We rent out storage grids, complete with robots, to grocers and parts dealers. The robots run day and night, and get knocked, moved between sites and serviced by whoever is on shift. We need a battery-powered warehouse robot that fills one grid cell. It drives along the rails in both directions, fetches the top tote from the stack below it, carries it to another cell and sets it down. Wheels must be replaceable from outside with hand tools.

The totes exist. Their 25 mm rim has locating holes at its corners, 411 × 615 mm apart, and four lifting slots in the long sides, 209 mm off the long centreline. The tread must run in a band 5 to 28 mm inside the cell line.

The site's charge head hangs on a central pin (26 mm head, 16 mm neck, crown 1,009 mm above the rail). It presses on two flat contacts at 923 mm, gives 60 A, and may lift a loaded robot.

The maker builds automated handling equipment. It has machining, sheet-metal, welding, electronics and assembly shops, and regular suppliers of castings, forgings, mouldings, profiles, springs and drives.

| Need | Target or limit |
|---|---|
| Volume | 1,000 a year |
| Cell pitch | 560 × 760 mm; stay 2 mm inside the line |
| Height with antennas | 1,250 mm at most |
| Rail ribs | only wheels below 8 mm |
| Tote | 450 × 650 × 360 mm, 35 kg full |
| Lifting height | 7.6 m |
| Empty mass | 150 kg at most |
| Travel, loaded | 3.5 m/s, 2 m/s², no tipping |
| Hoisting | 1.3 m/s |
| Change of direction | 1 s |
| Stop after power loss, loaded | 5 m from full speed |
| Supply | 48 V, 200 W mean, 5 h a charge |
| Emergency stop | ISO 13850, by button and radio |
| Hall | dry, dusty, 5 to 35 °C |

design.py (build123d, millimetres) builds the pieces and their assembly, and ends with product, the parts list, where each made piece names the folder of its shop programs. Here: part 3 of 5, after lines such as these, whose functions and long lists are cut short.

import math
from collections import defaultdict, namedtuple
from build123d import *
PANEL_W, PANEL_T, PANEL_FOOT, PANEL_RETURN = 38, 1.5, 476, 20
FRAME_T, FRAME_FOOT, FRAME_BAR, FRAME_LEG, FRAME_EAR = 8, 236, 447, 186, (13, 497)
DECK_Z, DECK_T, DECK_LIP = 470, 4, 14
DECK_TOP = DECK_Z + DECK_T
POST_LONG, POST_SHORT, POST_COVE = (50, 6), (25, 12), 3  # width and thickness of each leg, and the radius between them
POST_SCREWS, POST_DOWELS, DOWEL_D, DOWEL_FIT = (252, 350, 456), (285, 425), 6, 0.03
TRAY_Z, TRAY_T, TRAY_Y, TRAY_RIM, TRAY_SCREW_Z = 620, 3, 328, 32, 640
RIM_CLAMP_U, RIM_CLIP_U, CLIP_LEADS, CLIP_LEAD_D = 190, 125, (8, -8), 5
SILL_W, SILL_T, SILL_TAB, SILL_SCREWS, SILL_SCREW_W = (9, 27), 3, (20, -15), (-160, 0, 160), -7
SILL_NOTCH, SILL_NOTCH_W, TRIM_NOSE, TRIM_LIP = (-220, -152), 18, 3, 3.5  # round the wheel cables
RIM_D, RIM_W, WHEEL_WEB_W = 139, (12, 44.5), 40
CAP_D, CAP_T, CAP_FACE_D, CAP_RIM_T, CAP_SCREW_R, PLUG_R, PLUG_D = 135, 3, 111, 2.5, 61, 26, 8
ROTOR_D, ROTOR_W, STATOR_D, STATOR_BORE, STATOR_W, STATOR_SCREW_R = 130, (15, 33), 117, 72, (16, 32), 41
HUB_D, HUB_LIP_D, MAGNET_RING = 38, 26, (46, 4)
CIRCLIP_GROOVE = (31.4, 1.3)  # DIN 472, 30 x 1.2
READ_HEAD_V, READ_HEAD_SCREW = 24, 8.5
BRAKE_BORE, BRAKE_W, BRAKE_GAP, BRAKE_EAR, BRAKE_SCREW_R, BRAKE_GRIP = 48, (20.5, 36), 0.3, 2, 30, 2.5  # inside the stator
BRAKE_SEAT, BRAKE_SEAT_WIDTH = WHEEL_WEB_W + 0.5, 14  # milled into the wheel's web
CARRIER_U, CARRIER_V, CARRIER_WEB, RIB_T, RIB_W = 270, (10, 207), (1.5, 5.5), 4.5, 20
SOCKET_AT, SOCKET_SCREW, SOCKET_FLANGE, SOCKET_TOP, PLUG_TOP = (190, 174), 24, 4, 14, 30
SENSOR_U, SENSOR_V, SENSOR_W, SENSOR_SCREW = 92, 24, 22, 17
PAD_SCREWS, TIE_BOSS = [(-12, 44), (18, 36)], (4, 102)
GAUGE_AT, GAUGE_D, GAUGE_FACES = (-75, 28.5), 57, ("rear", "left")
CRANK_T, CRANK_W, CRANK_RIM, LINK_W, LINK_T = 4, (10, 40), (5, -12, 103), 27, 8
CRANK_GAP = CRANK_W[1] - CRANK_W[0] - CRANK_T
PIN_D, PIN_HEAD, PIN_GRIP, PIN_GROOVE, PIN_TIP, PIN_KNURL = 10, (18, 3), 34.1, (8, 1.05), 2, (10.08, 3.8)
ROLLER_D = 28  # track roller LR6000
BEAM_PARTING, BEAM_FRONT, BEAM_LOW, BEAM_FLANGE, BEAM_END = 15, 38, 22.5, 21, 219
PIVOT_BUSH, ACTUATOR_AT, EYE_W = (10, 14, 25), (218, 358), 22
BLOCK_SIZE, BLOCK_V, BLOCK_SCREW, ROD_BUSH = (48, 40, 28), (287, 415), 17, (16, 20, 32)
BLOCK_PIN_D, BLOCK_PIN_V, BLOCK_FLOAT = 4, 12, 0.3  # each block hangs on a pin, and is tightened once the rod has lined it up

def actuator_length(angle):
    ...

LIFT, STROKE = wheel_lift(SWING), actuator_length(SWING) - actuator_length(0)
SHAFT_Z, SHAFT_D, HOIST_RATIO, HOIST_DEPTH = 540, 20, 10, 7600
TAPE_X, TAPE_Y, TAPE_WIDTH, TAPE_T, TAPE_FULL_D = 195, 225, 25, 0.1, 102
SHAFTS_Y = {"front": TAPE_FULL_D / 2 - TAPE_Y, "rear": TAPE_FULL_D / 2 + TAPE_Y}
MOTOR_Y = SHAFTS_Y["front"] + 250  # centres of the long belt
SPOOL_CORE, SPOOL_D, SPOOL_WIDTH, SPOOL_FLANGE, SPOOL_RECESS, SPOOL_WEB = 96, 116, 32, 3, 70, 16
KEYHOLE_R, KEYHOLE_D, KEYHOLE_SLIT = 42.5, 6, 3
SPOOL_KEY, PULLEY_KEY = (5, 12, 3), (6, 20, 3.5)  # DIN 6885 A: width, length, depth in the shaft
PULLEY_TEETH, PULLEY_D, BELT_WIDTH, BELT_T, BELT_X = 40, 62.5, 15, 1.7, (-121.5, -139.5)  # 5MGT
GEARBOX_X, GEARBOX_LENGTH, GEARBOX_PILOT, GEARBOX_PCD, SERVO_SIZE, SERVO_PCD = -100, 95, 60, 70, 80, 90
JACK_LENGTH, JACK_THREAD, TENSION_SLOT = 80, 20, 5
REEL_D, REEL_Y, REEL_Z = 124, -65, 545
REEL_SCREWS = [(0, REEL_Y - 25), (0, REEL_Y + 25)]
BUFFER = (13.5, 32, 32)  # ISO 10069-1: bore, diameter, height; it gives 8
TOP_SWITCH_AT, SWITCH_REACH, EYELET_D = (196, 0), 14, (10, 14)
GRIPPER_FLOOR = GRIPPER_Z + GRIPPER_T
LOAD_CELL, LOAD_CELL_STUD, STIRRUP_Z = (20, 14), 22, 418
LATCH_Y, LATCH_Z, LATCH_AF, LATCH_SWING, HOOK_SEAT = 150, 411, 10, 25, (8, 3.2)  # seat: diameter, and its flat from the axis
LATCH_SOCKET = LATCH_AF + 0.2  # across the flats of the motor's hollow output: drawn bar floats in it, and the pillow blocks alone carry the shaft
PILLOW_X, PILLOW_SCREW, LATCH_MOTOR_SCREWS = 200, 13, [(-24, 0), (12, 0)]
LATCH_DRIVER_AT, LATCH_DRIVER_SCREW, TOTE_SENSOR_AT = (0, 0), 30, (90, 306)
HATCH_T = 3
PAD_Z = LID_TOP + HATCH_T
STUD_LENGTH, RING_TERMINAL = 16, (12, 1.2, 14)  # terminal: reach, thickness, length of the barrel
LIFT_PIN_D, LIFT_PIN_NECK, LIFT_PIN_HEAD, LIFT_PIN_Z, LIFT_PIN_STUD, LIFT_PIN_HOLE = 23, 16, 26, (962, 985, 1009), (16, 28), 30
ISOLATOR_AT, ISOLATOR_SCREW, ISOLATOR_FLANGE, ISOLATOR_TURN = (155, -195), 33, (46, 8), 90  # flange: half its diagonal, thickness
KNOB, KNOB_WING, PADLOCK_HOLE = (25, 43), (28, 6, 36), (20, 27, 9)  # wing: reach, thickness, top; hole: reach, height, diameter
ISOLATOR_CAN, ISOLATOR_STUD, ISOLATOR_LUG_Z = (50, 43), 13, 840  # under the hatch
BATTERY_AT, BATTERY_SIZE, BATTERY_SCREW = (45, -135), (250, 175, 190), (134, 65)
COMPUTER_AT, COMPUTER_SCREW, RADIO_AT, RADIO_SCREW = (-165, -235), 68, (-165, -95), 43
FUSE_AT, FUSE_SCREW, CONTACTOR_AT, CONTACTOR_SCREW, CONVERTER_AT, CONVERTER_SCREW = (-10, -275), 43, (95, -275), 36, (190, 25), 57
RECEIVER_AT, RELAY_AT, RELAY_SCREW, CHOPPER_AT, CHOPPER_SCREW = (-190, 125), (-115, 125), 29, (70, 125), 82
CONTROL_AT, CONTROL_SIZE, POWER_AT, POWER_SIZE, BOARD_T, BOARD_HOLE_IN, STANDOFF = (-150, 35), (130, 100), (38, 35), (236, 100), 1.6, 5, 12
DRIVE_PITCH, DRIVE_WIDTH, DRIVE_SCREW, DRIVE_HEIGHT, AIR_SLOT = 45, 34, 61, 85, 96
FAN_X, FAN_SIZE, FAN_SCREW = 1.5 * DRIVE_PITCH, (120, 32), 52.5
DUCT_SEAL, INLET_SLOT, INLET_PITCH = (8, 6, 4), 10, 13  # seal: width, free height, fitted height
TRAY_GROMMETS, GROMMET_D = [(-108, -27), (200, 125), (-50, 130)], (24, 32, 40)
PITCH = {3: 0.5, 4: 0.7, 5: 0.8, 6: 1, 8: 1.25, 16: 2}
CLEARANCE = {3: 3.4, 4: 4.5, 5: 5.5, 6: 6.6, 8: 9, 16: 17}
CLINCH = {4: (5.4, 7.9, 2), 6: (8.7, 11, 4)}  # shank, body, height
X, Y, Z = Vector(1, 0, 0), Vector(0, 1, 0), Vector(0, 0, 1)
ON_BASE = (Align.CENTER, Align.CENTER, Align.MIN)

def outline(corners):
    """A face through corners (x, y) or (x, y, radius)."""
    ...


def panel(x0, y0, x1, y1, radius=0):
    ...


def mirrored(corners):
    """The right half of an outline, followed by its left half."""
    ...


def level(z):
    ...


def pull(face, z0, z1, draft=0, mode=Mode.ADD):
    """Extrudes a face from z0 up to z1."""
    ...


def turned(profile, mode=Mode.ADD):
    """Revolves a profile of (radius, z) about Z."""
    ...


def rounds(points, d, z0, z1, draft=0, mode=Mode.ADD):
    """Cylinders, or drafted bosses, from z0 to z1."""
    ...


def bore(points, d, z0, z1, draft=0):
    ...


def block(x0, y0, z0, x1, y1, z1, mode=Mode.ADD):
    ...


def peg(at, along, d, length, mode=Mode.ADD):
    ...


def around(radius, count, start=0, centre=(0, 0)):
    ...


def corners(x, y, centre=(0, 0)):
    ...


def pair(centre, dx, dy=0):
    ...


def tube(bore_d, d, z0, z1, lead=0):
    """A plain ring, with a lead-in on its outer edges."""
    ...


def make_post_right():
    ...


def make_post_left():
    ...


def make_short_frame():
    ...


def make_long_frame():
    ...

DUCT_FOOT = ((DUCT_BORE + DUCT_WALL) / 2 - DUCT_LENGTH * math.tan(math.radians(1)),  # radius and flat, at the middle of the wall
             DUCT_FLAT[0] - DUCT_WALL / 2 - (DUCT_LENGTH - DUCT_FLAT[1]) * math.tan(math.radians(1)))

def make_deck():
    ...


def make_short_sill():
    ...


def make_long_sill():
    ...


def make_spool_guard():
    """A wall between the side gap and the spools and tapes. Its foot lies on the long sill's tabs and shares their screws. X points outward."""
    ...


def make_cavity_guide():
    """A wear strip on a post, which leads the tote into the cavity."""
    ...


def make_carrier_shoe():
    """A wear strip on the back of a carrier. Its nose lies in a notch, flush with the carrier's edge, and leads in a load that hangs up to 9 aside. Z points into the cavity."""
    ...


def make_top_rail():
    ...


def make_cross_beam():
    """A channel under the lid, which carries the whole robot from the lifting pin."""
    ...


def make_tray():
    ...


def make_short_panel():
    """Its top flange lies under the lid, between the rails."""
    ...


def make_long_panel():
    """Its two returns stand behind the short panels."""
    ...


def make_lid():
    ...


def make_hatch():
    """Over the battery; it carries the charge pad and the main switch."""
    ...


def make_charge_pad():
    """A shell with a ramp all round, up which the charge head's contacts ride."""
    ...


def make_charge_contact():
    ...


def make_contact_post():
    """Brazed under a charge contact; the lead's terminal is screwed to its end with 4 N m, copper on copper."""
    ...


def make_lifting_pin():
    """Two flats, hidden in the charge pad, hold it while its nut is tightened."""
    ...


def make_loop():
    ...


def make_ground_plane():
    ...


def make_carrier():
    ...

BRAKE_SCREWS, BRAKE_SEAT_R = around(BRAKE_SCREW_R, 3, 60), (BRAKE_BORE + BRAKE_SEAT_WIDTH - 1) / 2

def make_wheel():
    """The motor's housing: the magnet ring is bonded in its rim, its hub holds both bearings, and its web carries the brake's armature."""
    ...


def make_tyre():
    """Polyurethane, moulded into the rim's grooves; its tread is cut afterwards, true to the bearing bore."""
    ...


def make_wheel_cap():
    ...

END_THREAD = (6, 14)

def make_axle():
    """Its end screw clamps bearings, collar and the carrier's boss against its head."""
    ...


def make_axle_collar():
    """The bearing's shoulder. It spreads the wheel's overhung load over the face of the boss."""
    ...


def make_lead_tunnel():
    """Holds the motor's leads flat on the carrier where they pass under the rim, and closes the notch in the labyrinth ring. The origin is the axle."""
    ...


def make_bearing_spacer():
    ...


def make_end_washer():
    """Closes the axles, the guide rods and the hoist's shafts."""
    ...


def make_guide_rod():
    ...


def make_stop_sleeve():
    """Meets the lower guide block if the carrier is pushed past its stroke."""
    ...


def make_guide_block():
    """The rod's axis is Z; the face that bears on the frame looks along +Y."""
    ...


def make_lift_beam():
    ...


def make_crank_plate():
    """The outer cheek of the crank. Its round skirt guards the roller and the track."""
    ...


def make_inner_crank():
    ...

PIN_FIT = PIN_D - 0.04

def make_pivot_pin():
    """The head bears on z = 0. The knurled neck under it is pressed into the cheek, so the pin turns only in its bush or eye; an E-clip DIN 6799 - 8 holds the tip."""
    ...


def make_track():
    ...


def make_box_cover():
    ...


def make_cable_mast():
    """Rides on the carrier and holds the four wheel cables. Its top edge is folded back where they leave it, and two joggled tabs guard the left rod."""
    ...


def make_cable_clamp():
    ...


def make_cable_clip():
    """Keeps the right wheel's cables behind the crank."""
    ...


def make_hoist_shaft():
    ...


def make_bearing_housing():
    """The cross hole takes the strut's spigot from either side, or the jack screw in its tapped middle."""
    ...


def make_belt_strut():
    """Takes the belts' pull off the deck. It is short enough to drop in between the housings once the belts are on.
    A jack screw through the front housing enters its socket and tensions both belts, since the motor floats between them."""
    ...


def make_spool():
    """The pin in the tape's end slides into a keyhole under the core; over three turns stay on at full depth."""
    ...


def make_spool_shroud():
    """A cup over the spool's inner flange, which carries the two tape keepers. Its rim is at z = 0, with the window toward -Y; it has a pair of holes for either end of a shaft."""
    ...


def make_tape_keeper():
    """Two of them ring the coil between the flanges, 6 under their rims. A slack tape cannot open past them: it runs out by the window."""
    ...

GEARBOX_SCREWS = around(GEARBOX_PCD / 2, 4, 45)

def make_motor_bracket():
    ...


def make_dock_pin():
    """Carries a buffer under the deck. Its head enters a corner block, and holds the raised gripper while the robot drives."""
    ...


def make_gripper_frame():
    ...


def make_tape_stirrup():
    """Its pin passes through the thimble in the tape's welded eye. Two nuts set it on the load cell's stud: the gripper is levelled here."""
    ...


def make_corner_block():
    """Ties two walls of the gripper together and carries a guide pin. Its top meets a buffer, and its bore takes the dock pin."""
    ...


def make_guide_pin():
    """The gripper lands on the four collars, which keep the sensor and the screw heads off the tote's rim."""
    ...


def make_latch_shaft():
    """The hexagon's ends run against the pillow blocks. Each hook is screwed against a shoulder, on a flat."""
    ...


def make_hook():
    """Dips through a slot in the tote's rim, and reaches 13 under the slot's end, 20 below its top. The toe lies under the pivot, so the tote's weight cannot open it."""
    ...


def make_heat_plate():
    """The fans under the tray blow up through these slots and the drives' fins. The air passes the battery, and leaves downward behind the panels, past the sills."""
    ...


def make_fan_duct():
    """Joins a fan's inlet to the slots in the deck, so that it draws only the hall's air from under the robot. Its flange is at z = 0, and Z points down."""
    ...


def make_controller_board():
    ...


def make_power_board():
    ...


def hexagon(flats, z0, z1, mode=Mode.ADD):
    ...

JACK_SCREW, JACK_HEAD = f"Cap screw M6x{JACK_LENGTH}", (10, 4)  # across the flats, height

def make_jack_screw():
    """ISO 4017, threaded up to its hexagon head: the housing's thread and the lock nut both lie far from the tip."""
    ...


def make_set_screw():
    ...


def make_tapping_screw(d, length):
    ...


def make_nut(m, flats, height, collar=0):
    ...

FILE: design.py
def make_clinch_nut(m):
    shank, body, height = CLINCH[m]
    with BuildPart() as part:
        turned([(m / 2, -0.9), (shank / 2, -0.9), (shank / 2, 0), (body / 2, 0), (body / 2, height), (m / 2, height)])
    return part.part


def make_stud():
    with BuildPart() as part:
        turned([(0, 0), (3, 0), (3, STUD_LENGTH - 0.6), (2.4, STUD_LENGTH), (0, STUD_LENGTH)])
    return part.part


def make_dowel(d, length):
    r, lead = d / 2, d / 10
    with BuildPart() as part:
        turned([(0, 0), (r - lead, 0), (r, lead), (r, length - lead), (r - lead, length), (0, length)])
    return part.part


def make_spring_pin():
    length = FRAME_T + POST_LONG[1]
    pin = tube(DOWEL_D - 2.4, DOWEL_D, 0, length, 0.6)
    with BuildPart() as part:
        add(pin)
        block(0, -0.4, 0, DOWEL_D, 0.4, length, Mode.SUBTRACT)
    return part.part


def make_edge_trim():
    """In the frame of a sill, on the edge of its notch."""
    (start, end), nose, lip, t = SILL_NOTCH, -SILL_NOTCH_W - TRIM_NOSE, TRIM_LIP - SILL_NOTCH_W, 1.5
    section = outline([(lip, -t), (nose, -t, 2.9), (nose, SILL_T + t, 2.9), (lip, SILL_T + t), (lip, SILL_T), (-SILL_NOTCH_W, SILL_T), (-SILL_NOTCH_W, 0), (lip, 0)])
    with BuildPart() as part:
        extrude(Plane.YZ.offset(start + 0.5) * section, end - start - 1, dir=X)
    return part.part


def make_e_clip():
    with BuildPart() as part:
        turned([(PIN_GROOVE[0] / 2, 0), (8, 0), (8, 1), (PIN_GROOVE[0] / 2, 1)])
        pull(outline([(0, -3.3), (2.5, -3.3), (9, -4.5), (9, 4.5), (2.5, 3.3), (0, 3.3)]), 0, 1, mode=Mode.SUBTRACT)
    return part.part


def make_circlip():
    with BuildPart() as part:
        turned([(12.9, 0), (CIRCLIP_GROOVE[0] / 2, 0), (CIRCLIP_GROOVE[0] / 2, 1.2), (12.9, 1.2)])
        block(0, -3.5, 0, 20, 3.5, 1.2, Mode.SUBTRACT)
    return part.part


def make_key(size):
    with BuildPart() as part:
        with BuildSketch():
            SlotOverall(size[1] - 0.1, size[0])
        extrude(amount=size[0])
    return part.part


def make_panel_standoff():
    length = PANEL_W - FRAME_T
    with BuildPart() as part:
        hexagon(7, 0, length)
        rounds([(0, 0)], 4, -7, 0)
        bore([(0, 0)], 4, length - 10, length)
    return part.part


def make_crank_pillar():
    with BuildPart() as part:
        turned([(2.5, 0), (5, 0), (5, CRANK_GAP), (2.5, CRANK_GAP)])
    return part.part


def make_shoulder_screw():
    with BuildPart() as part:
        turned([(0, -13), (3.3, -13), (4, -12.3), (4, 0), (PIN_FIT / 2, 0), (PIN_FIT / 2, 10), (8, 10), (8, 16.3), (7.3, 17), (0, 17)])
        hexagon(5, 13, 17, Mode.SUBTRACT)
    return part.part


def make_grommet(t):
    inner, hole, outer = (d / 2 for d in GROMMET_D)
    with BuildPart() as part:
        turned([(inner, -2), (outer - 2, -2), (outer - 2, 0), (hole, 0), (hole, t), (outer, t), (outer, t + 2), (inner, t + 2)])
    return part.part


def make_eyelet():
    bore_r, r = (d / 2 for d in EYELET_D)
    with BuildPart() as part:
        turned([(bore_r, -1, 0.8), (r - 0.05, -1), (r - 0.05, DECK_T), (r + 2, DECK_T), (r + 2, DECK_T + 3), (bore_r, DECK_T + 3, 2.5)])
    return part.part


LEAD_CLIP_T = 8

def make_lead_clip():
    r = CLIP_LEAD_D / 2
    with BuildPart() as part:
        pull(panel(-14, -6, 14, 6, 2), 0, LEAD_CLIP_T)
        for u in CLIP_LEADS:
            extrude(Plane.XZ * outline([(u - r, 0), (u + r, 0), (u + r, 2 * r - 0.3, r), (u - r, 2 * r - 0.3, r)]), 7, both=True, mode=Mode.SUBTRACT)
        bore([(0, 0)], CLEARANCE[4], 0, LEAD_CLIP_T)
    return part.part


def make_ring_terminal():
    """Its barrel is bent at right angles, and points along Z."""
    reach, t, barrel = RING_TERMINAL
    with BuildPart() as part:
        pull(panel(-6, -6, reach + 5.5, 6, 5.5), 0, t)
        rounds([(reach, 0)], 10, t, barrel)
        bore([(0, 0)], 6.4, 0, t)
    return part.part


def make_cap_plug():
    r, tip = PLUG_D / 2, BRAKE_SEAT + 0.3 - RIM_W[1]
    with BuildPart() as part:
        turned([(0, tip), (r - 0.4, tip), (r + 0.2, tip + 1), (r + 0.2, 0), (r + 1.3, 0), (r + 1.3, CAP_T - 0.2), (0, CAP_T - 0.2)])
    return part.part


# ======================================================================== bought units of the wheel module


def make_stator():
    low, high = STATOR_W
    with BuildPart() as part:
        turned([(STATOR_BORE / 2, low), (STATOR_D / 2, low), (STATOR_D / 2, high), (STATOR_BORE / 2, high)])
        with Locations((0, 0, (low + high) / 2)), PolarLocations(STATOR_D / 2 - 5.7, 18):
            Box(8, 14, high - low + 8)
        bore(around(STATOR_SCREW_R, 4, 45), CLEARANCE[4], low, high)
    return part.part


def make_rotor():
    (low, high), r = ROTOR_W, ROTOR_D / 2 - 0.03
    with BuildPart() as part:
        turned([(r - 3, low), (r, low), (r, high), (r - 3, high)])
        with Locations((0, 0, (low + high) / 2)), PolarLocations(STATOR_D / 2 + 2.3, 20):
            Box(3.4, 15, high - low - 2)
    return part.part


def make_brake_magnet():
    """It is piloted in the stator's bore, and held by the stator's screws. Its coil cancels its permanent magnet, and so lets the armature go."""
    (low, high), r, ears = BRAKE_W, STATOR_BORE / 2 - 0.03, STATOR_W[1]
    with BuildPart() as part:
        turned([(BRAKE_BORE / 2, low), (r - 0.5, low), (r, low + 0.5), (r, high), (BRAKE_BORE / 2, high)])
        for turn in range(45, 360, 90):
            pull(Rot(0, 0, turn) * outline([(r - 2, -5), (STATOR_SCREW_R + 5, -5, 5), (STATOR_SCREW_R + 5, 5, 5), (r - 2, 5)]), ears, ears + BRAKE_EAR)
        bore(around(STATOR_SCREW_R, 4, 45), CLEARANCE[4], ears, high)
    return part.part


def make_brake_armature():
    face = BRAKE_W[1] + BRAKE_GAP
    with BuildPart() as part:
        turned([(BRAKE_BORE / 2, face), (STATOR_BORE / 2, face), (STATOR_BORE / 2, BRAKE_SEAT), (BRAKE_BORE / 2, BRAKE_SEAT)])
        bore(BRAKE_SCREWS, 6.5, face, BRAKE_SEAT - BRAKE_GRIP)
        bore(BRAKE_SCREWS, CLEARANCE[3], face, BRAKE_SEAT)
    return part.part


def make_read_head():
    with BuildPart() as part:
        block(-12, -5, 0, 12, 5, 2)
        block(-5, -5, 2, 5, 5, RIM_W[0] - CARRIER_WEB[1] - 0.8)
        bore(pair((0, 0), READ_HEAD_SCREW), CLEARANCE[3], 0, 2)
    return part.part


SOCKET_HALF, SOCKET_POCKET, PLUG_CATCH = (19, 9), (16, 6, 5), (6, 8, 0.6)  # catch: from, to, depth


def make_motor_socket():
    """Its mouth looks out of the terminal box."""
    (x, y), (pocket_x, pocket_y, floor), (low, high, depth) = SOCKET_HALF, SOCKET_POCKET, PLUG_CATCH
    with BuildPart() as part:
        block(-x - 10, -y, 0, x + 10, y, SOCKET_FLANGE)
        block(-x, -y, SOCKET_FLANGE, x, y, SOCKET_TOP)
        block(-pocket_x, -pocket_y, floor, pocket_x, pocket_y, SOCKET_TOP, Mode.SUBTRACT)
        block(-1, pocket_y - 2, floor, 1, pocket_y, SOCKET_TOP)  # key
        for side in (-1, 1):
            block(side * (x - depth), -5, low - 0.5, side * x, 5, high + 0.1, Mode.SUBTRACT)
        bore(pair((0, 0), SOCKET_SCREW), CLEARANCE[3], 0, SOCKET_FLANGE)
    return part.part


def make_motor_plug():
    """A right-angle plug with two latches: it is pushed on from outside while the cover is off, and its cables leave along Y."""
    (x, y), (pocket_x, pocket_y, floor), (low, high, depth) = SOCKET_HALF, SOCKET_POCKET, PLUG_CATCH
    root = PLUG_TOP - 6
    latch = [(x, root), (x + 0.2, root), (x + 0.2, high), (x - depth + 0.1, high), (x + 0.2, low), (x + 1.5, low), (x + 1.5, root + 3), (x, root + 3)]
    with BuildPart() as part:
        block(-x, -y, SOCKET_TOP, x, y, PLUG_TOP)
        block(0.1 - pocket_x, 0.1 - pocket_y, floor + 0.5, pocket_x - 0.1, pocket_y - 0.1, SOCKET_TOP)
        block(-1.1, pocket_y - 2.1, floor, 1.1, pocket_y, SOCKET_TOP, Mode.SUBTRACT)
        for side in (-1, 1):
            extrude(Plane.XZ * outline([(side * u, z) for u, z in latch]), 4, both=True)
    return part.part


def make_grid_sensor():
    """Looks down at the rail, and counts the cells."""
    with BuildPart() as part:
        pull(outline(mirrored([(26, -8, 2), (26, 6, 2), (10, 6, 3), (9, 22, 2)])), 0, 16)
        peg((0, 22, 8), Y, 12, 8)
        peg((0, 30, 8), Y, 15, 38)
        bore(pair((0, 0), SENSOR_SCREW), CLEARANCE[4], 0, 16)
    return part.part


GAUGE_W = (30, 40)


def make_gauge_arm():
    with BuildPart() as part:
        with BuildSketch(level(RIB_W)):
            add(outline([GAUGE_AT, PAD_SCREWS[1], PAD_SCREWS[0]]))
            offset(amount=9)
        extrude(amount=9)
        rounds([GAUGE_AT], 6, RIB_W + 9, GAUGE_W[1])
        rounds([GAUGE_AT], 12, GAUGE_W[1], GAUGE_W[1] + 2)
        peg((4, 46, RIB_W + 5), Vector(2, 1.4, 0), 8, 22)
        bore(PAD_SCREWS, CLEARANCE[5], RIB_W, RIB_W + 10)
    return part.part


def make_gauge_wheel():
    (low, high), r = GAUGE_W, GAUGE_D / 2
    with BuildPart() as part:
        turned([(3.03, low - 0.9), (7, low - 0.9), (7, low), (r, low, 1), (r, high, 1), (r - 4, high), (r - 6, high - 2), (8, high - 2), (7, high - 0.1), (3.03, high - 0.1)])
    return part.part


ACTUATOR_BORE, PISTON = (16, -22), 8  # diameter and rear end of the bore; length of the nut that runs in it


def make_actuator_case():
    """The motor lies folded above the screw. The origin is the rear pivot; the rod leaves toward -X."""
    d, rear = ACTUATOR_BORE
    with BuildPart() as part:
        pull(outline([(-110, -28, 3), (-20, -28, 3), (-20, 46), (-26, 66, 6), (-100, 66, 6), (-100, 18), (-110, 14, 2)]), -18, 18)
        rounds([(-108, 45)], 40, -15, 15)
        pull(outline([(-20, -22), (11, -16, 5), (11, 27, 2), (-20, 27)]), -4.9, 16)
        bore([(0, 0)], 17, 4.9, 16)
        peg((-110, 0, 0), -X, 20, 5)
        pull(panel(-106, -24, -25, 10, 2), 17.4, 18, mode=Mode.SUBTRACT)
        pull(panel(-86, 36, -42, 58, 2), 17.4, 18, mode=Mode.SUBTRACT)
        bore([(0, 0)], PIN_D, -5, 5)
        peg((rear, 0, 0), -X, d, STROKE + PISTON, Mode.SUBTRACT)
        peg((rear, 0, 0), -X, 12.06, 100, Mode.SUBTRACT)
    return part.part


def make_actuator_plug():
    with BuildPart() as part:
        pull(outline([(-19.5, 27), (11, 27), (11, 39, 2), (1, 39), (0, 47), (-8, 47), (-9, 39), (-19.5, 39, 2)]), 10, 18)
        heads = pair((-4, 33), 10.5)  # its two screws, each in a recess
        bore(heads, 6, 16.5, 18)
        rounds(heads, 4.5, 16.5, 17.8)
    return part.part


def make_actuator_rod():
    """The origin is its eye."""
    end = actuator_length(0) + ACTUATOR_BORE[1]
    with BuildPart() as part:
        rounds([(0, 0)], 20, -LINK_T / 2, LINK_T / 2)
        block(0, -4.4, -LINK_T / 2, 16, 4.4, LINK_T / 2)
        peg((16, 0, 0), X, 12, end - 16)
        peg((end, 0, 0), -X, ACTUATOR_BORE[0] - 0.06, PISTON)
        bore([(0, 0)], PIN_D, -LINK_T, LINK_T)
    return part.part


# ======================================================================== bought units of the hoist and the gripper

SERVO_SCREWS = around(SERVO_PCD / 2, 4, 45)
SERVO_SOCKETS, COLLAR_SCREW, COLLAR_SEAT = (95, 130), (16, 78), 6
OUTPUT_D, OUTPUT_SHOULDER, OUTPUT_END = 16, GEARBOX_X - BELT_X[0] - BELT_WIDTH / 2 - 2.5, GEARBOX_X - BELT_X[1] + BELT_WIDTH / 2 + 2.5


def make_gearbox():
    """Its axis is Z: the output flange at 0, the motor's flange at the far end."""
    half = SERVO_SIZE / 2
    with BuildPart() as part:
        rounds([(0, 0)], SERVO_SIZE, 0, 60)
        rounds([(0, 0)], GEARBOX_PILOT, -3, 0)
        pull(panel(-half, -half, half, half, 5), 60, GEARBOX_LENGTH)
        turned([(0, -3), (10.03, -3), (10.03, 20), (28, 20), (28, 45), (17, 45), (17, 68), (25, 68), (25, GEARBOX_LENGTH - 4), (35, GEARBOX_LENGTH - 4), (35, GEARBOX_LENGTH), (0, GEARBOX_LENGTH)], Mode.SUBTRACT)
        peg((COLLAR_SCREW[0], 0, COLLAR_SCREW[1]), Y, 10, half, Mode.SUBTRACT)
        bore(GEARBOX_SCREWS, 6, 0, 14)
        bore(SERVO_SCREWS, 6, GEARBOX_LENGTH - 15, GEARBOX_LENGTH)
    return part.part


def make_gearbox_output():
    with BuildPart() as part:
        turned([(0, 0.5 - OUTPUT_END), (OUTPUT_D / 2, 0.5 - OUTPUT_END), (OUTPUT_D / 2, -OUTPUT_SHOULDER), (10, -OUTPUT_SHOULDER), (10, 20.05), (27.5, 20.05), (27.5, 44.9), (0, 44.9)])
        block(0, -2.5, 6 - OUTPUT_END, OUTPUT_D / 2 + 2, 2.5, -OUTPUT_SHOULDER - 4)
        bore([(0, 0)], END_THREAD[0], 0.5 - OUTPUT_END, 17 - OUTPUT_END)
    return part.part


def make_gearbox_input():
    """Its slit collar grips the motor's shaft."""
    (x, z), end = COLLAR_SCREW, GEARBOX_LENGTH - 8
    with BuildPart() as part:
        turned([(0, 45.4), (16.95, 45.4), (16.95, 68.1), (24, 68.1), (24, end), (9.5, end), (9.5, 59), (0, 59)])
        block(0, -0.75, 62, 24, 0.75, end, Mode.SUBTRACT)
        peg((x, 0, z), -Y, 5, 24, Mode.SUBTRACT)
        peg((x, 0, z), Y, CLEARANCE[5], 24, Mode.SUBTRACT)
        peg((x, COLLAR_SEAT, z), Y, 9.5, 24, Mode.SUBTRACT)
    return part.part


def make_servo():
    """Flange, winding, brake and encoder cap; z = 0 is the flange."""
    half = SERVO_SIZE / 2
    with BuildPart() as part:
        pull(panel(-half, -half, half, half, 5), 0, 8)
        pull(outline(mirrored([(half - 24, -half), (half, 24 - half), (half, half - 24), (half - 24, half)])), 8, 122)
        rounds([(0, 0)], 66, 122, 146)
        rounds([(0, 0)], 69.96, -3, 0)
        for z in SERVO_SOCKETS:
            block(-11, 30, z - 9, 11, half + 14, z + 9)
        turned([(0, -3), (9.53, -3), (9.53, 12), (21, 12), (21, 84), (9.53, 84), (9.53, 96), (27, 96), (27, 102), (9.53, 102), (9.53, 130), (0, 130)], Mode.SUBTRACT)
        bore(SERVO_SCREWS, CLEARANCE[6], 0, 8)
    return part.part


def make_servo_rotor():
    with BuildPart() as part:
        turned([(0, -35), (9.5, -35), (9.5, 12.05), (20.5, 12.05), (20.5, 83.9), (9.5, 83.9), (9.5, 96.3), (26.5, 96.3), (26.5, 101.7), (9.5, 101.7), (9.5, 129), (0, 129)])
    return part.part


def toothed(z0, z1):
    """5MGT teeth between two flanges."""
    rounds([(0, 0)], PULLEY_D, z0 + 1, z1 - 1)
    bore(around(PULLEY_D / 2 - 0.5, PULLEY_TEETH), 3.1, z0 + 1, z1 - 1)
    rounds([(0, 0)], PULLEY_D + 8, z0, z0 + 1)
    rounds([(0, 0)], PULLEY_D + 8, z1 - 1, z1)


def make_drive_pulley():
    with BuildPart() as part:
        toothed(-OUTPUT_END, -OUTPUT_SHOULDER)
        bore([(0, 0)], OUTPUT_D + 0.02, -OUTPUT_END, 0)
        block(0, -2.51, -OUTPUT_END, OUTPUT_D / 2 + 2.3, 2.51, 0, Mode.SUBTRACT)
    return part.part


PULLEY_HALF, PULLEY_HUB = BELT_WIDTH / 2 + 2, (40, 10)


def make_shaft_pulley():
    with BuildPart() as part:
        toothed(-PULLEY_HALF, PULLEY_HALF)
        rounds([(0, 0)], PULLEY_HUB[0], PULLEY_HALF, PULLEY_HALF + PULLEY_HUB[1])
        bore([(0, 0)], SHAFT_D + 0.03, -PULLEY_HALF, PULLEY_HALF + PULLEY_HUB[1])
        block(0, -3.01, -PULLEY_HALF, SHAFT_D / 2 + 2.8, 3.01, PULLEY_HALF + PULLEY_HUB[1], Mode.SUBTRACT)
        peg((0, 0, PULLEY_HALF + PULLEY_HUB[1] / 2), -X, 5, PULLEY_HUB[0], Mode.SUBTRACT)
    return part.part


def make_belt(centres):
    with BuildPart() as part:
        with BuildSketch():
            SlotCenterToCenter(centres, PULLEY_D + 2 * BELT_T)
            SlotCenterToCenter(centres, PULLEY_D, mode=Mode.SUBTRACT)
        extrude(amount=BELT_WIDTH / 2, both=True)
    return part.part


def make_cable_reel():
    drop = REEL_Z - DECK_TOP
    with BuildPart() as part:
        peg((-20, 0, drop), X, REEL_D, 40)
        peg((-34, 0, drop), X, 44, 14)
        block(-16, -36, 0, 16, 36, 18)
        bore([(x, y - REEL_Y) for x, y in REEL_SCREWS], 6, 0, 12)
    return part.part


def make_tape():
    """Its turns, and the pin in its inner eye, which lies in the spool's keyhole."""
    half = TAPE_WIDTH / 2
    with BuildPart() as part:
        turned([(SPOOL_CORE / 2 + 0.01, -half), (TAPE_FULL_D / 2, -half), (TAPE_FULL_D / 2, half), (SPOOL_CORE / 2 + 0.01, half)])
        block(-KEYHOLE_R, -0.5, -half, -SPOOL_CORE / 2 - 1, 0.5, half)
        rounds([(-KEYHOLE_R, 0)], KEYHOLE_D - 0.4, -half, half)
    return part.part


CELL_THREAD = 9


def make_load_cell():
    d, height = LOAD_CELL
    with BuildPart() as part:
        rounds([(0, 0)], d, 0, height)
        rounds([(0, 0)], 6, height, height + LOAD_CELL_STUD)
        bore([(0, 0)], 6, 0, CELL_THREAD)
    return part.part


def make_top_switch():
    """M12 barrel; its collar bears on z = 0, and it senses toward -Z."""
    with BuildPart() as part:
        rounds([(0, 0)], 12, -SWITCH_REACH, 22)
        hexagon(17, 0, 4)
    return part.part


def make_tote_sensor():
    with BuildPart() as part:
        rounds([(0, 0)], 12, 0, 34)
        hexagon(17, -3, 0)
    return part.part


LATCH_DROP = LATCH_Z - GRIPPER_FLOOR


def make_pillow_block():
    with BuildPart() as part:
        extrude(Plane.XZ * outline(mirrored([(18, -LATCH_DROP), (18, -4, 2), (9, -4, 2), (9, 9, 9)])), 6, both=True)
        peg((0, -6, 0), Y, LATCH_AF, 12, Mode.SUBTRACT)
        bore(pair((0, 0), PILLOW_SCREW), 4, -LATCH_DROP, -7)
    return part.part


def make_latch_motor():
    """The hollow output lies along Y; the motor points toward -X."""
    with BuildPart() as part:
        block(-30, -13, -LATCH_DROP, 17, 13, LATCH_DROP)
        peg((-30, 0, 1), -X, 25, 42)
        peg((-72, 0, 1), -X, 20, 10)
        peg((0, -13, 0), Y, 14.06, 26, Mode.SUBTRACT)
        peg((0, -4.05, 0), Y, 20, 8.1, Mode.SUBTRACT)
        bore(LATCH_MOTOR_SCREWS, 4, -LATCH_DROP, 7.5 - LATCH_DROP)
    return part.part


def make_latch_output():
    with BuildPart() as part:
        turned([(0, -14), (7, -14), (7, -4), (9.8, -4), (9.8, 4), (7, 4), (7, 14), (0, 14)])
        pull(outline(around(LATCH_SOCKET / math.sqrt(3), 6, 30)), -14, 14, mode=Mode.SUBTRACT)
    return part.part


def make_latch_driver():
    with BuildPart() as part:
        pull(panel(-30, -38, 30, 38, 4), 0, 20)
        rounds([(0, 0)], 16, 20, 30)
        bore(pair((0, 0), 0, LATCH_DRIVER_SCREW), 4, 0, 9)
    return part.part


# ======================================================================== bought electrics

FOOT_T = 3


def cased(size, screws, sockets, m=4):
    """A unit on a flange; sockets are (x, y, width, length, height) on its top."""
    width, length, height = size
    reach = [max(abs(p[k]) + 1.4 * m for p in screws) for k in (0, 1)]
    x, y = max(width / 2, reach[0]), max(length / 2, reach[1])
    block(-x, -y, 0, x, y, FOOT_T)
    pull(panel(-width / 2, -length / 2, width / 2, length / 2, 3), FOOT_T, height)
    for sx, sy, sw, sl, sh in sockets:
        block(sx - sw / 2, sy - sl / 2, height, sx + sw / 2, sy + sl / 2, height + sh)
    bore(screws, CLEARANCE[m], 0, FOOT_T)


BATTERY_SOCKETS = {"plus": (-79, -60), "minus": (-45, 60), "charge plus": (20, -60), "charge minus": (55, -60), "data": (-105, 30)}
DRIVE_SOCKETS = (-44, -28, -10, 8, 26, 44)  # supply, bus, and four for motors and encoders
SOCKET_HEIGHT = 10


def make_battery():
    with BuildPart() as part:
        cased(BATTERY_SIZE, corners(*BATTERY_SCREW), [(*p, 20, 20, SOCKET_HEIGHT) for p in BATTERY_SOCKETS.values()], 6)
        for x in (-70, 70):  # grips
            block(x - 35, -12, BATTERY_SIZE[2] - 22, x + 35, 12, BATTERY_SIZE[2], Mode.SUBTRACT)
    return part.part


def make_drive():
    with BuildPart() as part:
        cased((DRIVE_WIDTH, 110, DRIVE_HEIGHT), pair((0, 0), 0, DRIVE_SCREW), [(3, y, 18, 13, SOCKET_HEIGHT) for y in DRIVE_SOCKETS])
        with Locations(pair((0, 0), DRIVE_WIDTH / 2)), GridLocations(0, 12, 1, 8):  # upright fins
            Box(9, 8, DRIVE_HEIGHT, align=ON_BASE, mode=Mode.SUBTRACT)
    return part.part


COMPUTER_SIZE, RADIO_SIZE, FUSE_SIZE, CONTACTOR_SIZE, CONVERTER_SIZE = (90, 122, 45), (90, 72, 25), (72, 30, 30), (58, 50, 58), (56, 100, 25)
RADIO_SOCKETS = [(-32, -20), (-32, 20), (25, -15)]
RECEIVER_SIZE, RELAY_SIZE, CHOPPER_SIZE = (60, 45, 30), (66, 45, 60), (150, 56, 45)
RECEIVER_SOCKETS, RELAY_SOCKETS, CHOPPER_SOCKET = {"antenna": -15, "relay": 15}, {"receiver": -22, "button": 0, "controller": 22}, (60, 14)


def make_computer():
    with BuildPart() as part:
        cased(COMPUTER_SIZE, pair((0, 0), 0, COMPUTER_SCREW), [(x, 48, 16, 14, SOCKET_HEIGHT) for x in (-25, 25)])
        for x in range(-36, 36, 13):
            block(x, -61, COMPUTER_SIZE[2] - 10, x + 7, 35, COMPUTER_SIZE[2], Mode.SUBTRACT)
    return part.part


def make_radio():
    with BuildPart() as part:
        cased(RADIO_SIZE, pair((0, 0), 0, RADIO_SCREW), [(*p, 10, 10, SOCKET_HEIGHT) for p in RADIO_SOCKETS])
    return part.part


def make_stop_receiver():
    with BuildPart() as part:
        cased(RECEIVER_SIZE, pair((0, 0), 0, RELAY_SCREW), [(x, 0, 12, 12, SOCKET_HEIGHT) for x in RECEIVER_SOCKETS.values()])
    return part.part


def make_safety_relay():
    with BuildPart() as part:
        cased(RELAY_SIZE, pair((0, 0), 0, RELAY_SCREW), [(x, 0, 14, 24, SOCKET_HEIGHT) for x in RELAY_SOCKETS.values()])
    return part.part


def make_chopper():
    with BuildPart() as part:
        cased(CHOPPER_SIZE, pair((0, 0), CHOPPER_SCREW), [(*CHOPPER_SOCKET, 18, 18, SOCKET_HEIGHT)])
        with Locations((-12, 0, CHOPPER_SIZE[2] - 14)), GridLocations(12, 0, 9, 1):  # fins over the resistor
            Box(7, CHOPPER_SIZE[1], 14, align=ON_BASE, mode=Mode.SUBTRACT)
    return part.part


def make_main_fuse():
    with BuildPart() as part:
        cased(FUSE_SIZE, pair((0, 0), FUSE_SCREW), [(x, 0, 16, 16, SOCKET_HEIGHT) for x in (-24, 0, 24)])
    return part.part


def make_contactor():
    with BuildPart() as part:
        cased(CONTACTOR_SIZE, pair((0, 0), CONTACTOR_SCREW), [(-15, 0, 16, 16, SOCKET_HEIGHT), (15, 0, 16, 16, SOCKET_HEIGHT), (0, 18, 12, 8, SOCKET_HEIGHT)])
    return part.part


def make_converter():
    with BuildPart() as part:
        cased(CONVERTER_SIZE, pair((0, 0), 0, CONVERTER_SCREW), [(0, y, 20, 12, SOCKET_HEIGHT) for y in (-38, 38)])
    return part.part


def make_fan():
    half, t = FAN_SIZE[0] / 2, FAN_SIZE[1]
    with BuildPart() as part:
        pull(panel(-half, -half, half, half, 4), 0, t)
        bore([(0, 0)], 2 * half - 4, 0, t)
        rounds([(0, 0)], 44, 0, t - 2)
        block(-half, -2, 0, half, 2, 2)
        block(-2, -half, 0, 2, half, 2)
        for k in range(7):
            with Locations(Rot(0, 0, 360 * k / 7) * Pos(37, 0, t / 2) * Rot(45, 0, 0)):
                Box(36, 30, 1.5)
        bore(corners(FAN_SCREW, FAN_SCREW), CLEARANCE[4], 0, t)
    return part.part


def make_duct_seal():
    """Stuck on the deck; the duct's foot presses a third of its height into it."""
    (r, flat), (width, height, _) = DUCT_FOOT, DUCT_SEAL
    with BuildPart() as part:
        for out, mode in ((width / 2, Mode.ADD), (-width / 2, Mode.SUBTRACT)):
            pull(Face(Wire.make_circle(r + out)) & panel(-2 * r, -2 * r, 2 * r, flat + out), 0, height, mode=mode)
    return part.part


def make_paddle_antenna():
    with BuildPart() as part:
        turned([(0, -16), (4, -16), (4, 0), (6, 0), (6, 56), (4.5, 62), (0, 62)])
        with BuildSketch(Plane.XZ):
            add(outline(mirrored([(4.5, 56), (9, 70, 10), (7, 162, 5)])))
        extrude(amount=4, both=True)
    return part.part


def make_whip_antenna():
    with BuildPart() as part:
        turned([(0, -14), (4, -14), (4, 0), (5.5, 0), (5.5, 42), (2.2, 72), (1.5, 190), (3, 192), (3, 204), (0, 204)])
    return part.part


def make_stop_body():
    with BuildPart() as part:
        turned([(0, -44), (10, -44), (10, -14), (11, -14), (11, 0), (16, 0), (16, 20), (7, 20), (7, 26), (0, 26)])
    return part.part


def make_stop_head():
    with BuildPart() as part:
        turned([(0, 26), (15, 26), (20, 34), (20, 46, 4), (0, 47)])
    return part.part


def make_lamp():
    with BuildPart() as part:
        turned([(0, -22), (10, -22), (10, -14), (11, -14), (11, 0), (27.5, 0), (27.5, 42, 27), (0, 42)])
    return part.part


def lock_plate(y0, y1, z0, root):
    """An upright plate along X, with the hole for a padlock."""
    (reach, _, top), (x, z, d) = KNOB_WING, PADLOCK_HOLE
    extrude(Plane.XZ.offset(-y0) * outline([(root, z0), (reach, z0), (reach, top, 5), (root, top)]), y1 - y0, dir=Y)
    peg((x, y0, z), Y, d, y1 - y0, Mode.SUBTRACT)


def make_main_switch():
    """When it is off, the knob's wing lies against the lug behind the knob, and a padlock passes through both."""
    (half, t), (d, depth), (reach, wing, _), lug = ISOLATOR_FLANGE, ISOLATOR_CAN, KNOB_WING, ISOLATOR_LUG_Z - PAD_Z
    with BuildPart() as behind:
        lock_plate(wing / 2, wing / 2 + 4, t, KNOB[0] / 2 + 1)
    with BuildPart() as part:
        pull(outline([(*p, 8) for p in around(half, 4)]), 0, t)
        add(Rot(0, 0, ISOLATOR_TURN) * behind.part)
        block(reach - 8, -wing / 2 - 3, t, reach, -wing / 2, t + 3)
        rounds([(0, 0)], d, -depth, 0)
        for x in (-ISOLATOR_STUD, ISOLATOR_STUD):  # the two studs, in their boots
            block(x - 9, -10, lug - 6, x + 9, 10, -depth)
        bore([(0, 0)], 12.06, -12, t)
        bore([(0, 0)], 18, -12.05, -7.95)
        bore(pair((0, 0), 0, ISOLATOR_SCREW), CLEARANCE[4], 0, t)
    return part.part


def make_main_switch_knob():
    (d, top), wing, foot = KNOB, KNOB_WING[1], ISOLATOR_FLANGE[1] + 0.5
    with BuildPart() as part:
        turned([(0, -12), (8.8, -12), (8.8, -8), (6, -8), (6, foot), (d / 2, foot), (d / 2, top, 3), (0, top)])
        lock_plate(-wing / 2, wing / 2, foot, 0)
    return part.part


# ======================================================================== list of pieces

AL, AL_SHEET, AL_PROFILE, AL_CAST = "aluminium 6061-T6", "aluminium 5052-H32", "aluminium 6063-T6", "aluminium A380"
BLACK = "black plastic"

MADE = {  # function, material, finish
    "Corner post right": (make_post_right, AL_PROFILE, "aluminium"),
    "Corner post left": (make_post_left, AL_PROFILE, "aluminium"),
    "Short frame": (make_short_frame, AL, "aluminium"),
    "Long frame": (make_long_frame, AL, "aluminium"),
    "Deck": (make_deck, AL_SHEET, "aluminium"),
    "Short sill": (make_short_sill, "PP", BLACK),
    "Long sill": (make_long_sill, "PP", BLACK),
    "Spool guard": (make_spool_guard, AL_SHEET, "aluminium"),
    "Cavity guide": (make_cavity_guide, "HDPE", "white plastic"),
    "Carrier shoe": (make_carrier_shoe, "acetal (POM)", "white plastic"),
    "Top rail": (make_top_rail, AL, "aluminium"),
    "Cross beam": (make_cross_beam, AL, "aluminium"),
    "Tray": (make_tray, AL_SHEET, "aluminium"),
    "Short panel": (make_short_panel, AL_SHEET, "aluminium"),
    "Long panel": (make_long_panel, AL_SHEET, "aluminium"),
    "Lid": (make_lid, AL_SHEET, "aluminium"),
    "Hatch": (make_hatch, AL_SHEET, "aluminium"),
    "Charge pad": (make_charge_pad, "PC-ABS V0", BLACK),
    "Charge contact": (make_charge_contact, "copper", "nickel"),
    "Contact post": (make_contact_post, "copper", "nickel"),
    "Lifting pin": (make_lifting_pin, "stainless steel 303", "stainless steel"),
    "Lid loop": (make_loop, "stainless steel 304", "stainless steel"),
    "Ground plane": (make_ground_plane, "stainless steel 304", "stainless steel"),
    "Wheel carrier": (make_carrier, AL_CAST, "aluminium"),
    "Wheel": (make_wheel, AL_CAST, "aluminium"),
    "Tyre": (make_tyre, "TPU", "#96692d plastic"),
    "Wheel cap": (make_wheel_cap, AL, "aluminium"),
    "Axle": (make_axle, "alloy steel 42CrMo4", "steel"),
    "Axle collar": (make_axle_collar, "free-cutting steel 11SMnPb30", "steel"),
    "Lead tunnel": (make_lead_tunnel, "PC-ABS V0", BLACK),
    "Bearing spacer": (make_bearing_spacer, "free-cutting steel 11SMnPb30", "steel"),
    "End washer": (make_end_washer, "stainless steel 303", "stainless steel"),
    "Guide rod": (make_guide_rod, "steel C45", "steel"),
    "Stop sleeve": (make_stop_sleeve, "acetal (POM)", "#808080 plastic"),
    "Guide block": (make_guide_block, AL, "aluminium"),
    "Lift beam": (make_lift_beam, AL_CAST, "aluminium"),
    "Crank plate": (make_crank_plate, AL, "aluminium"),
    "Inner crank": (make_inner_crank, AL, "aluminium"),
    "Pivot pin": (make_pivot_pin, "alloy steel 42CrMo4", "steel"),
    "Roller track": (make_track, "wear steel 450 HB", "steel"),
    "Terminal cover": (make_box_cover, "PC-ABS V0", "#b4b4b2 plastic"),
    "Cable mast": (make_cable_mast, "galvanised steel DX51D", "zinc steel"),
    "Cable clamp": (make_cable_clamp, "PA6", "#e4e4e0 plastic"),
    "Cable clip": (make_cable_clip, AL_SHEET, "aluminium"),
    "Hoist shaft": (make_hoist_shaft, "steel C45", "steel"),
    "Bearing housing": (make_bearing_housing, AL, "aluminium"),
    "Spool": (make_spool, AL, "aluminium"),
    "Motor bracket": (make_motor_bracket, "mild steel S235", "zinc steel"),
    "Spool shroud": (make_spool_shroud, "ABS", BLACK),
    "Belt strut": (make_belt_strut, AL, "aluminium"),
    "Dock pin": (make_dock_pin, "stainless steel 303", "stainless steel"),
    "Gripper frame": (make_gripper_frame, AL_SHEET, "aluminium"),
    "Tape stirrup": (make_tape_stirrup, "galvanised steel DX51D", "zinc steel"),
    "Corner block": (make_corner_block, AL, "aluminium"),
    "Guide pin": (make_guide_pin, "stainless steel 303", "stainless steel"),
    "Latch shaft": (make_latch_shaft, "stainless steel 303", "stainless steel"),
    "Latch hook": (make_hook, "stainless steel 304", "stainless steel"),
    "Heat plate": (make_heat_plate, AL, "aluminium"),
    "Controller board": (make_controller_board, "FR4", "green plastic"),
    "Power board": (make_power_board, "FR4", "green plastic"),
    "Tape keeper": (make_tape_keeper, "acetal (POM)", "white plastic"),
    "Fan duct": (make_fan_duct, "ABS V0", BLACK),
}


def thread(d, start, end, male=False, pitch=None):
    return {"male": male, "d": d, "pitch": pitch or PITCH[d], "from": list(start), "to": list(end)}


def thread_row(d, points, z0, z1):
    return [thread(d, (*p, z0), (*p, z1)) for p in points]

MADE_THREADS = {"Lifting pin": [thread(LIFT_PIN_STUD[0], (0, 0, -LIFT_PIN_STUD[1]), (0, 0, -4), male=True)]}


def standard(make, name, **more):
    return make, {"bought": name, **more}


def unit(make, name, finish, material, grams, **more):
    return make, {"bought": name, "finish": finish, "material": material, "grams": grams, **more}


WHEEL_MOTOR = "frameless outer-rotor brushless motor 130 x 16, 48 V, 7 N m rated, 14 N m peak"
WHEEL_BRAKE = "permanent-magnet power-off brake 72 x 48 x 20, 24 V 5 W, 3 N m"
WHEEL_ENCODER = "off-axis magnetic ring encoder 5 V"
ACTUATOR = "electric linear actuator, ball screw, 48 V 200 W, 1000 N, with brake and absolute encoder"
TRACK_ROLLER, GAUGE = "track roller LR6000-2RSR, 10 x 28 x 8", "measuring wheel encoder on a sprung arm, 24 V"
SERVO, GEARBOX = "servo motor 80 mm, 48 V 750 W, 2.4 N m, with spring-applied brake and absolute encoder", "planetary gearbox 80 mm, 10:1"
LATCH_MOTOR, STOP_BUTTON = "worm gear motor 24 V 10 W, 1.5 N m, hollow hexagon output, with encoder", "emergency stop switch 22 mm, two break contacts"
MAIN_SWITCH = "battery isolator switch 60 V 150 A, with detents, lockable when off"
SIDE_SPACER = (CRANK_GAP - LINK_T) / 2 - 0.1

BOUGHT = {
    "Wheel stator": unit(make_stator, WHEEL_MOTOR, "copper", "steel", 930),
    "Wheel rotor": unit(make_rotor, WHEEL_MOTOR, "steel", "steel", 290),
    "Brake magnet": unit(make_brake_magnet, WHEEL_BRAKE, "zinc steel", "steel", 250),
    "Brake armature": unit(make_brake_armature, WHEEL_BRAKE, "steel", "steel", 70),
    "Encoder head": unit(make_read_head, WHEEL_ENCODER, "green plastic", "FR4", 3),
    "Encoder ring": unit(lambda: tube(HUB_D + 0.1, MAGNET_RING[0], 0, MAGNET_RING[1]), WHEEL_ENCODER, "blackened steel", "steel", 12),
    "Wheel bearing inner": standard(lambda: tube(17, 21.2, 0, 7), "BEARING 6903"),
    "Wheel bearing outer": standard(lambda: tube(21.6, 30, 0, 7, 0.3), "BEARING 6903"),
    "Circlip": unit(make_circlip, "circlip DIN 472 30 x 1.2", "blackened steel", "spring steel", 2, flexible=True),
    "Cap plug": unit(make_cap_plug, "rubber blanking plug 8 mm", "black rubber", "rubber", 0.4),
    "Motor socket": unit(make_motor_socket, "keyed motor, brake and encoder socket 60 V 30 A", BLACK, "PA6", 14),
    "Motor plug": unit(make_motor_plug, "keyed right-angle motor, brake and encoder plug 60 V 30 A, latching", BLACK, "PA6", 20),
    "Grid sensor": unit(make_grid_sensor, "laser reflex sensor 24 V 1 W", BLACK, "ABS", 40),
    "Measuring arm": unit(make_gauge_arm, GAUGE, BLACK, "aluminium", 70),
    "Measuring wheel": unit(make_gauge_wheel, GAUGE, "aluminium", "aluminium", 50),
    "Rod bush": unit(lambda: tube(ROD_BUSH[0] + 0.02, ROD_BUSH[1] + 0.04, -ROD_BUSH[2] / 2, ROD_BUSH[2] / 2, 0.5), "sintered bronze bush 16 x 20 x 32", "bronze", "sintered bronze", 24),
    "Pivot bush": unit(lambda: tube(PIVOT_BUSH[0] + 0.02, PIVOT_BUSH[1] + 0.04, -PIVOT_BUSH[2] / 2, PIVOT_BUSH[2] / 2, 0.5), "sintered bronze bush 10 x 14 x 25", "bronze", "sintered bronze", 13),
    "Roller inner": unit(lambda: tube(PIN_D, 15.1, 0, LINK_T), TRACK_ROLLER, "steel", "steel", 6),
    "Roller outer": unit(lambda: tube(15.3, ROLLER_D, 0, LINK_T, 0.3), TRACK_ROLLER, "steel", "steel", 20),
    "Pin spacer": unit(lambda: tube(PIN_D + 0.2, 15, 0, SIDE_SPACER), "nylon spacer 10 x 15 x 9", "white plastic", "PA6", 1),
    "Crank pillar": unit(make_crank_pillar, "round threaded spacer M5 x 26", "zinc steel", "steel", 12, threads=[thread(5, (0, 0, 0), (0, 0, CRANK_GAP))]),
    "Frame dowel": unit(make_spring_pin, "slotted spring pin ISO 8752 6 x 14", "blackened steel", "spring steel", 2),
    "Beam dowel": standard(lambda: make_dowel(DOWEL_D, 20), "ISO2338 6x20"),
    "Block dowel": standard(lambda: make_dowel(BLOCK_PIN_D, 12), "ISO2338 4x12"),
    "Edge trim": unit(make_edge_trim, "clip-on edge protector for 3 mm sheet, 67 long", BLACK, "PA6", 2),
    "E-clip": standard(make_e_clip, "DIN6799 8"),
    "Shoulder screw": unit(make_shoulder_screw, "shoulder screw ISO 7379 10 x 10, M8", "blackened steel", "steel", 20, threads=[thread(8, (0, 0, 0), (0, 0, -13), male=True)]),
    "Shim ring": unit(lambda: tube(8.1, 14, 0, EYE_W - BEAM_FLANGE), "shim ring DIN 988 8 x 14 x 1, hardened", "steel", "steel", 1),
    "Lift actuator": unit(make_actuator_case, ACTUATOR, "#8d8f93 paint", "aluminium", 1150),
    "Actuator plug": unit(make_actuator_plug, ACTUATOR, BLACK, "PA6", 6),
    "Actuator rod": unit(make_actuator_rod, ACTUATOR, "chrome", "steel", 230),
    "Hoist motor": unit(make_servo, SERVO, "black paint", "aluminium", 2700),
    "Hoist motor rotor": unit(make_servo_rotor, SERVO, "steel", "steel", 900),
    "Gearbox": unit(make_gearbox, GEARBOX, "blackened steel", "steel", 1600, threads=thread_row(6, GEARBOX_SCREWS, 0, 14) + thread_row(6, SERVO_SCREWS, GEARBOX_LENGTH, GEARBOX_LENGTH - 15)),
    "Gearbox input": unit(make_gearbox_input, GEARBOX, "steel", "steel", 300, threads=[thread(5, (COLLAR_SCREW[0], -0.75, COLLAR_SCREW[1]), (COLLAR_SCREW[0], -14, COLLAR_SCREW[1]))]),
    "Gearbox output": unit(make_gearbox_output, GEARBOX, "steel", "steel", 560, threads=thread_row(6, [(0, 0)], 0.5 - OUTPUT_END, 17 - OUTPUT_END)),
    "Drive pulley": unit(make_drive_pulley, "timing pulley 5MGT, 40 teeth, 36 wide", "aluminium", "aluminium", 290),
    "Shaft pulley": unit(make_shaft_pulley, "timing pulley 5MGT, 40 teeth, 17 wide", "aluminium", "aluminium", 165,
                         threads=[thread(5, (-PULLEY_HUB[0] / 2, 0, PULLEY_HALF + PULLEY_HUB[1] / 2), (-SHAFT_D / 2, 0, PULLEY_HALF + PULLEY_HUB[1] / 2))]),
    "Short belt": unit(lambda: make_belt(SHAFTS_Y["rear"] - MOTOR_Y), "timing belt 600-5MGT-15", "black rubber", "rubber", 33),
    "Long belt": unit(lambda: make_belt(MOTOR_Y - SHAFTS_Y["front"]), "timing belt 700-5MGT-15", "black rubber", "rubber", 38),
    "Hoist bearing inner": standard(lambda: tube(17, 22.8, 0, 10), "BEARING 6003"),
    "Hoist bearing outer": standard(lambda: tube(23.2, 35, 0, 10, 0.3), "BEARING 6003"),
    "Spool key": unit(lambda: make_key(SPOOL_KEY), "parallel key DIN 6885 A 5 x 5 x 12", "steel", "steel", 2),
    "Pulley key": unit(lambda: make_key(PULLEY_KEY), "parallel key DIN 6885 A 6 x 6 x 20", "steel", "steel", 5),
    "Set screw": standard(make_set_screw, "ISO4026 M5x8"),
    JACK_SCREW: standard(make_jack_screw, f"ISO4017 M6x{JACK_LENGTH}", finish="zinc steel"),
    "Hoist tape": unit(make_tape, "stainless spring steel tape 1.4310, 25 x 0.1, 9 m, with a welded eye at each end", "stainless steel", "stainless steel", 183),
    "Buffer": unit(lambda: tube(*BUFFER[:2], 0, BUFFER[2]), "elastomer spring ISO 10069-1, 32 x 13.5 x 32, 70 Shore A", "black rubber", "rubber", 29),
    "Load cell": unit(make_load_cell, "tension load cell 1 kN, M6, strain gauge bridge 5 V", "stainless steel", "stainless steel", 35,
                      threads=[thread(6, (0, 0, 0), (0, 0, CELL_THREAD)), thread(6, (0, 0, LOAD_CELL[1]), (0, 0, LOAD_CELL[1] + LOAD_CELL_STUD), True)]),
    "Large washer M4": unit(lambda: tube(4.3, 12, 0, 1), "large washer ISO 7093 M4", "zinc steel", "steel", 0.8),
    "Cable reel": unit(make_cable_reel, "spring cable reel with slip rings, 8 m, 5 cores, 24 V 3 A", "dark grey plastic", "PA6", 1200, threads=thread_row(6, [(x, y - REEL_Y) for x, y in REEL_SCREWS], 0, 12)),
    "Top switch": unit(make_top_switch, "photoelectric sensor M12 with background suppression, 24 V, 100 mm range", "nickel", "brass", 35, threads=[thread(12, (0, 0, 0), (0, 0, -SWITCH_REACH), True, 1)]),
    "Tote sensor": unit(make_tote_sensor, "capacitive proximity sensor M12, 24 V", "nickel", "brass", 22, threads=[thread(12, (0, 0, 0), (0, 0, 34), True, 1)]),
    "Sensor nut": standard(lambda: make_nut(12, 18, 6), "ISO4035 M12x1"),
    "Pillow block": unit(make_pillow_block, "plain pillow block bearing, 10 mm bore", BLACK, "PA6", 8, threads=thread_row(4, pair((0, 0), PILLOW_SCREW), -LATCH_DROP, -7)),
    "Latch motor": unit(make_latch_motor, LATCH_MOTOR, "zinc steel", "zinc", 190, threads=thread_row(4, LATCH_MOTOR_SCREWS, -LATCH_DROP, 7.5 - LATCH_DROP)),
    "Latch motor output": unit(make_latch_output, LATCH_MOTOR, "brass", "brass", 25),
    "Latch driver": unit(make_latch_driver, "two-channel CAN motor controller 24 V 2 A, with separate logic supply and four bridge inputs", BLACK, "aluminium", 120, threads=thread_row(4, pair((0, 0), 0, LATCH_DRIVER_SCREW), 0, 9)),
    "Battery": unit(make_battery, "lithium-ion battery pack 48 V 30 Ah, with plug sockets, protection, charge switch, 80 A charge fuse and thermistors", "dark grey paint", "aluminium", 17000),
    "Wheel drive": unit(make_drive, "two-axis CAN servo drive 48 V 2 x 20 A, with 24 V logic supply, sensor supply, safe brake outputs, quick stop, two-channel safe torque off and resistor braking", "#30507a paint", "aluminium", 520),
    "Lift drive": unit(make_drive, "two-axis CAN servo drive 48 V 2 x 10 A, with 24 V logic supply, safe brake outputs, quick stop and two-channel safe torque off", "#30507a paint", "aluminium", 480),
    "Hoist drive": unit(make_drive, "CAN servo drive 48 V 40 A, with 24 V logic supply, safe brake output, quick stop and two-channel safe torque off", "#30507a paint", "aluminium", 520),
    "Computer": unit(make_computer, "embedded computer 24 V 15 W", "black paint", "aluminium", 600),
    "Radio": unit(make_radio, "5 GHz radio modem 24 V 6 W", "aluminium", "aluminium", 220),
    "Stop receiver": unit(make_stop_receiver, "UHF safety radio receiver 24 V 2 W, two channels", "#d8b400 plastic", "PC", 110),
    "Safety relay": unit(make_safety_relay, "two-channel safety relay 24 V 3 W, with instant and delayed contacts", "#d8b400 plastic", "PA6", 220),
    "Brake chopper": unit(make_chopper, "brake chopper with resistor for a 48 V bus, on at 56.5 V, 1.5 kW for 5 s, with thermal switch", "aluminium", "aluminium", 650),
    "Main fuse": unit(make_main_fuse, "covered two-way fuse holder, with fuses 80 A and 5 A, 58 V", BLACK, "PA6", 90),
    "Contactor": unit(make_contactor, "contactor 48 V 150 A with precharge and mirror contact, coil 24 V 4 W", BLACK, "PA6", 430),
    "Converter": unit(make_converter, "DC-DC converter 48 V to 24 V 150 W", "aluminium", "aluminium", 300),
    "Fan": unit(make_fan, "fan 120 x 32, 24 V 5 W", BLACK, "PBT", 190),
    "Duct seal": unit(make_duct_seal, "self-adhesive EPDM foam tape 8 x 6, 310 long", "black rubber", "foam", 2),
    "Tray grommet": unit(lambda: make_grommet(TRAY_T), "rubber grommet 24 x 32 x 3", "black rubber", "rubber", 4),
    "Hatch grommet": unit(lambda: make_grommet(HATCH_T), "rubber grommet 24 x 32 x 3", "black rubber", "rubber", 4),
    "Deck eyelet": unit(make_eyelet, "ceramic cable guide eyelet 10 x 14", "white plastic", "ceramic", 3),
    "Lead clip": unit(make_lead_clip, "twin cable clip 2 x 5 mm, M4", BLACK, "PA6", 2),
    "Ring terminal": unit(make_ring_terminal, "right-angle ring terminal 16 mm2, M6", "nickel", "copper", 8),
    "Paddle antenna": unit(make_paddle_antenna, "5 GHz dipole antenna, bulkhead mount", BLACK, "ABS", 28, threads=[thread(8, (0, 0, 0), (0, 0, -16), True)]),
    "Whip antenna": unit(make_whip_antenna, "UHF whip antenna, bulkhead mount", BLACK, "TPE", 22, threads=[thread(8, (0, 0, 0), (0, 0, -14), True)]),
    "Antenna nut": standard(lambda: make_nut(8, 13, 4), "ISO4035 M8"),
    "Stop button": unit(make_stop_body, STOP_BUTTON, "chrome", "zinc", 70, threads=[thread(22, (0, 0, 0), (0, 0, -14), True, 1)]),
    "Stop button head": unit(make_stop_head, STOP_BUTTON, "#e03c22 plastic", "PA6", 14),
    "Status lamp": unit(make_lamp, "LED dome lamp 24 V 2 W", "#46f088 plastic", "PC", 60, threads=[thread(22, (0, 0, 0), (0, 0, -14), True, 1)]),
    "Panel nut": unit(lambda: make_nut(22, 27, 5), "panel nut M22 x 1, nickel-plated", "chrome", "brass", 10, threads=[thread(22, (0, 0, 0), (0, 0, 5), pitch=1)]),
    "Main switch": unit(make_main_switch, MAIN_SWITCH, BLACK, "PA6", 210),
    "Main switch knob": unit(make_main_switch_knob, MAIN_SWITCH, BLACK, "PA6", 25),
    "Panel standoff": unit(make_panel_standoff, "hexagon standoff M4 x 30, male-female", "zinc steel", "steel", 9,
                           threads=[thread(4, (0, 0, 0), (0, 0, -7), True), thread(4, (0, 0, PANEL_W - FRAME_T), (0, 0, PANEL_W - FRAME_T - 10))]),
    "Board standoff": standard(lambda: tube(3, 4.2, 0, STANDOFF), f"STANDOFF M3x{STANDOFF}"),
    "Clinch nut M4": standard(lambda: make_clinch_nut(4), "CLINCH M4"),
    "Clinch nut M6": standard(lambda: make_clinch_nut(6), "CLINCH M6"),
    "Contact stud": standard(make_stud, f"STUD M6x{STUD_LENGTH}"),
    "Lock nut M6": standard(lambda: make_nut(6, 10, 5.2, 1.8), "ISO7040 M6"),
    "Nut M6": standard(lambda: make_nut(6, 10, 5.2), "ISO4032 M6"),
    "Washer M6": standard(lambda: tube(6.4, 12, 0, 1.6), "ISO7089 M6"),
    "Nut M16": standard(lambda: make_nut(16, 24, 14.8, 4.8), "ISO7040 M16"),
    "Tapping screw": standard(lambda: make_tapping_screw(4.2, 16), "TAPPING 4.2x16"),
    "Keeper screw": standard(lambda: make_tapping_screw(3.5, 13), "TAPPING 3.5x13"),
}
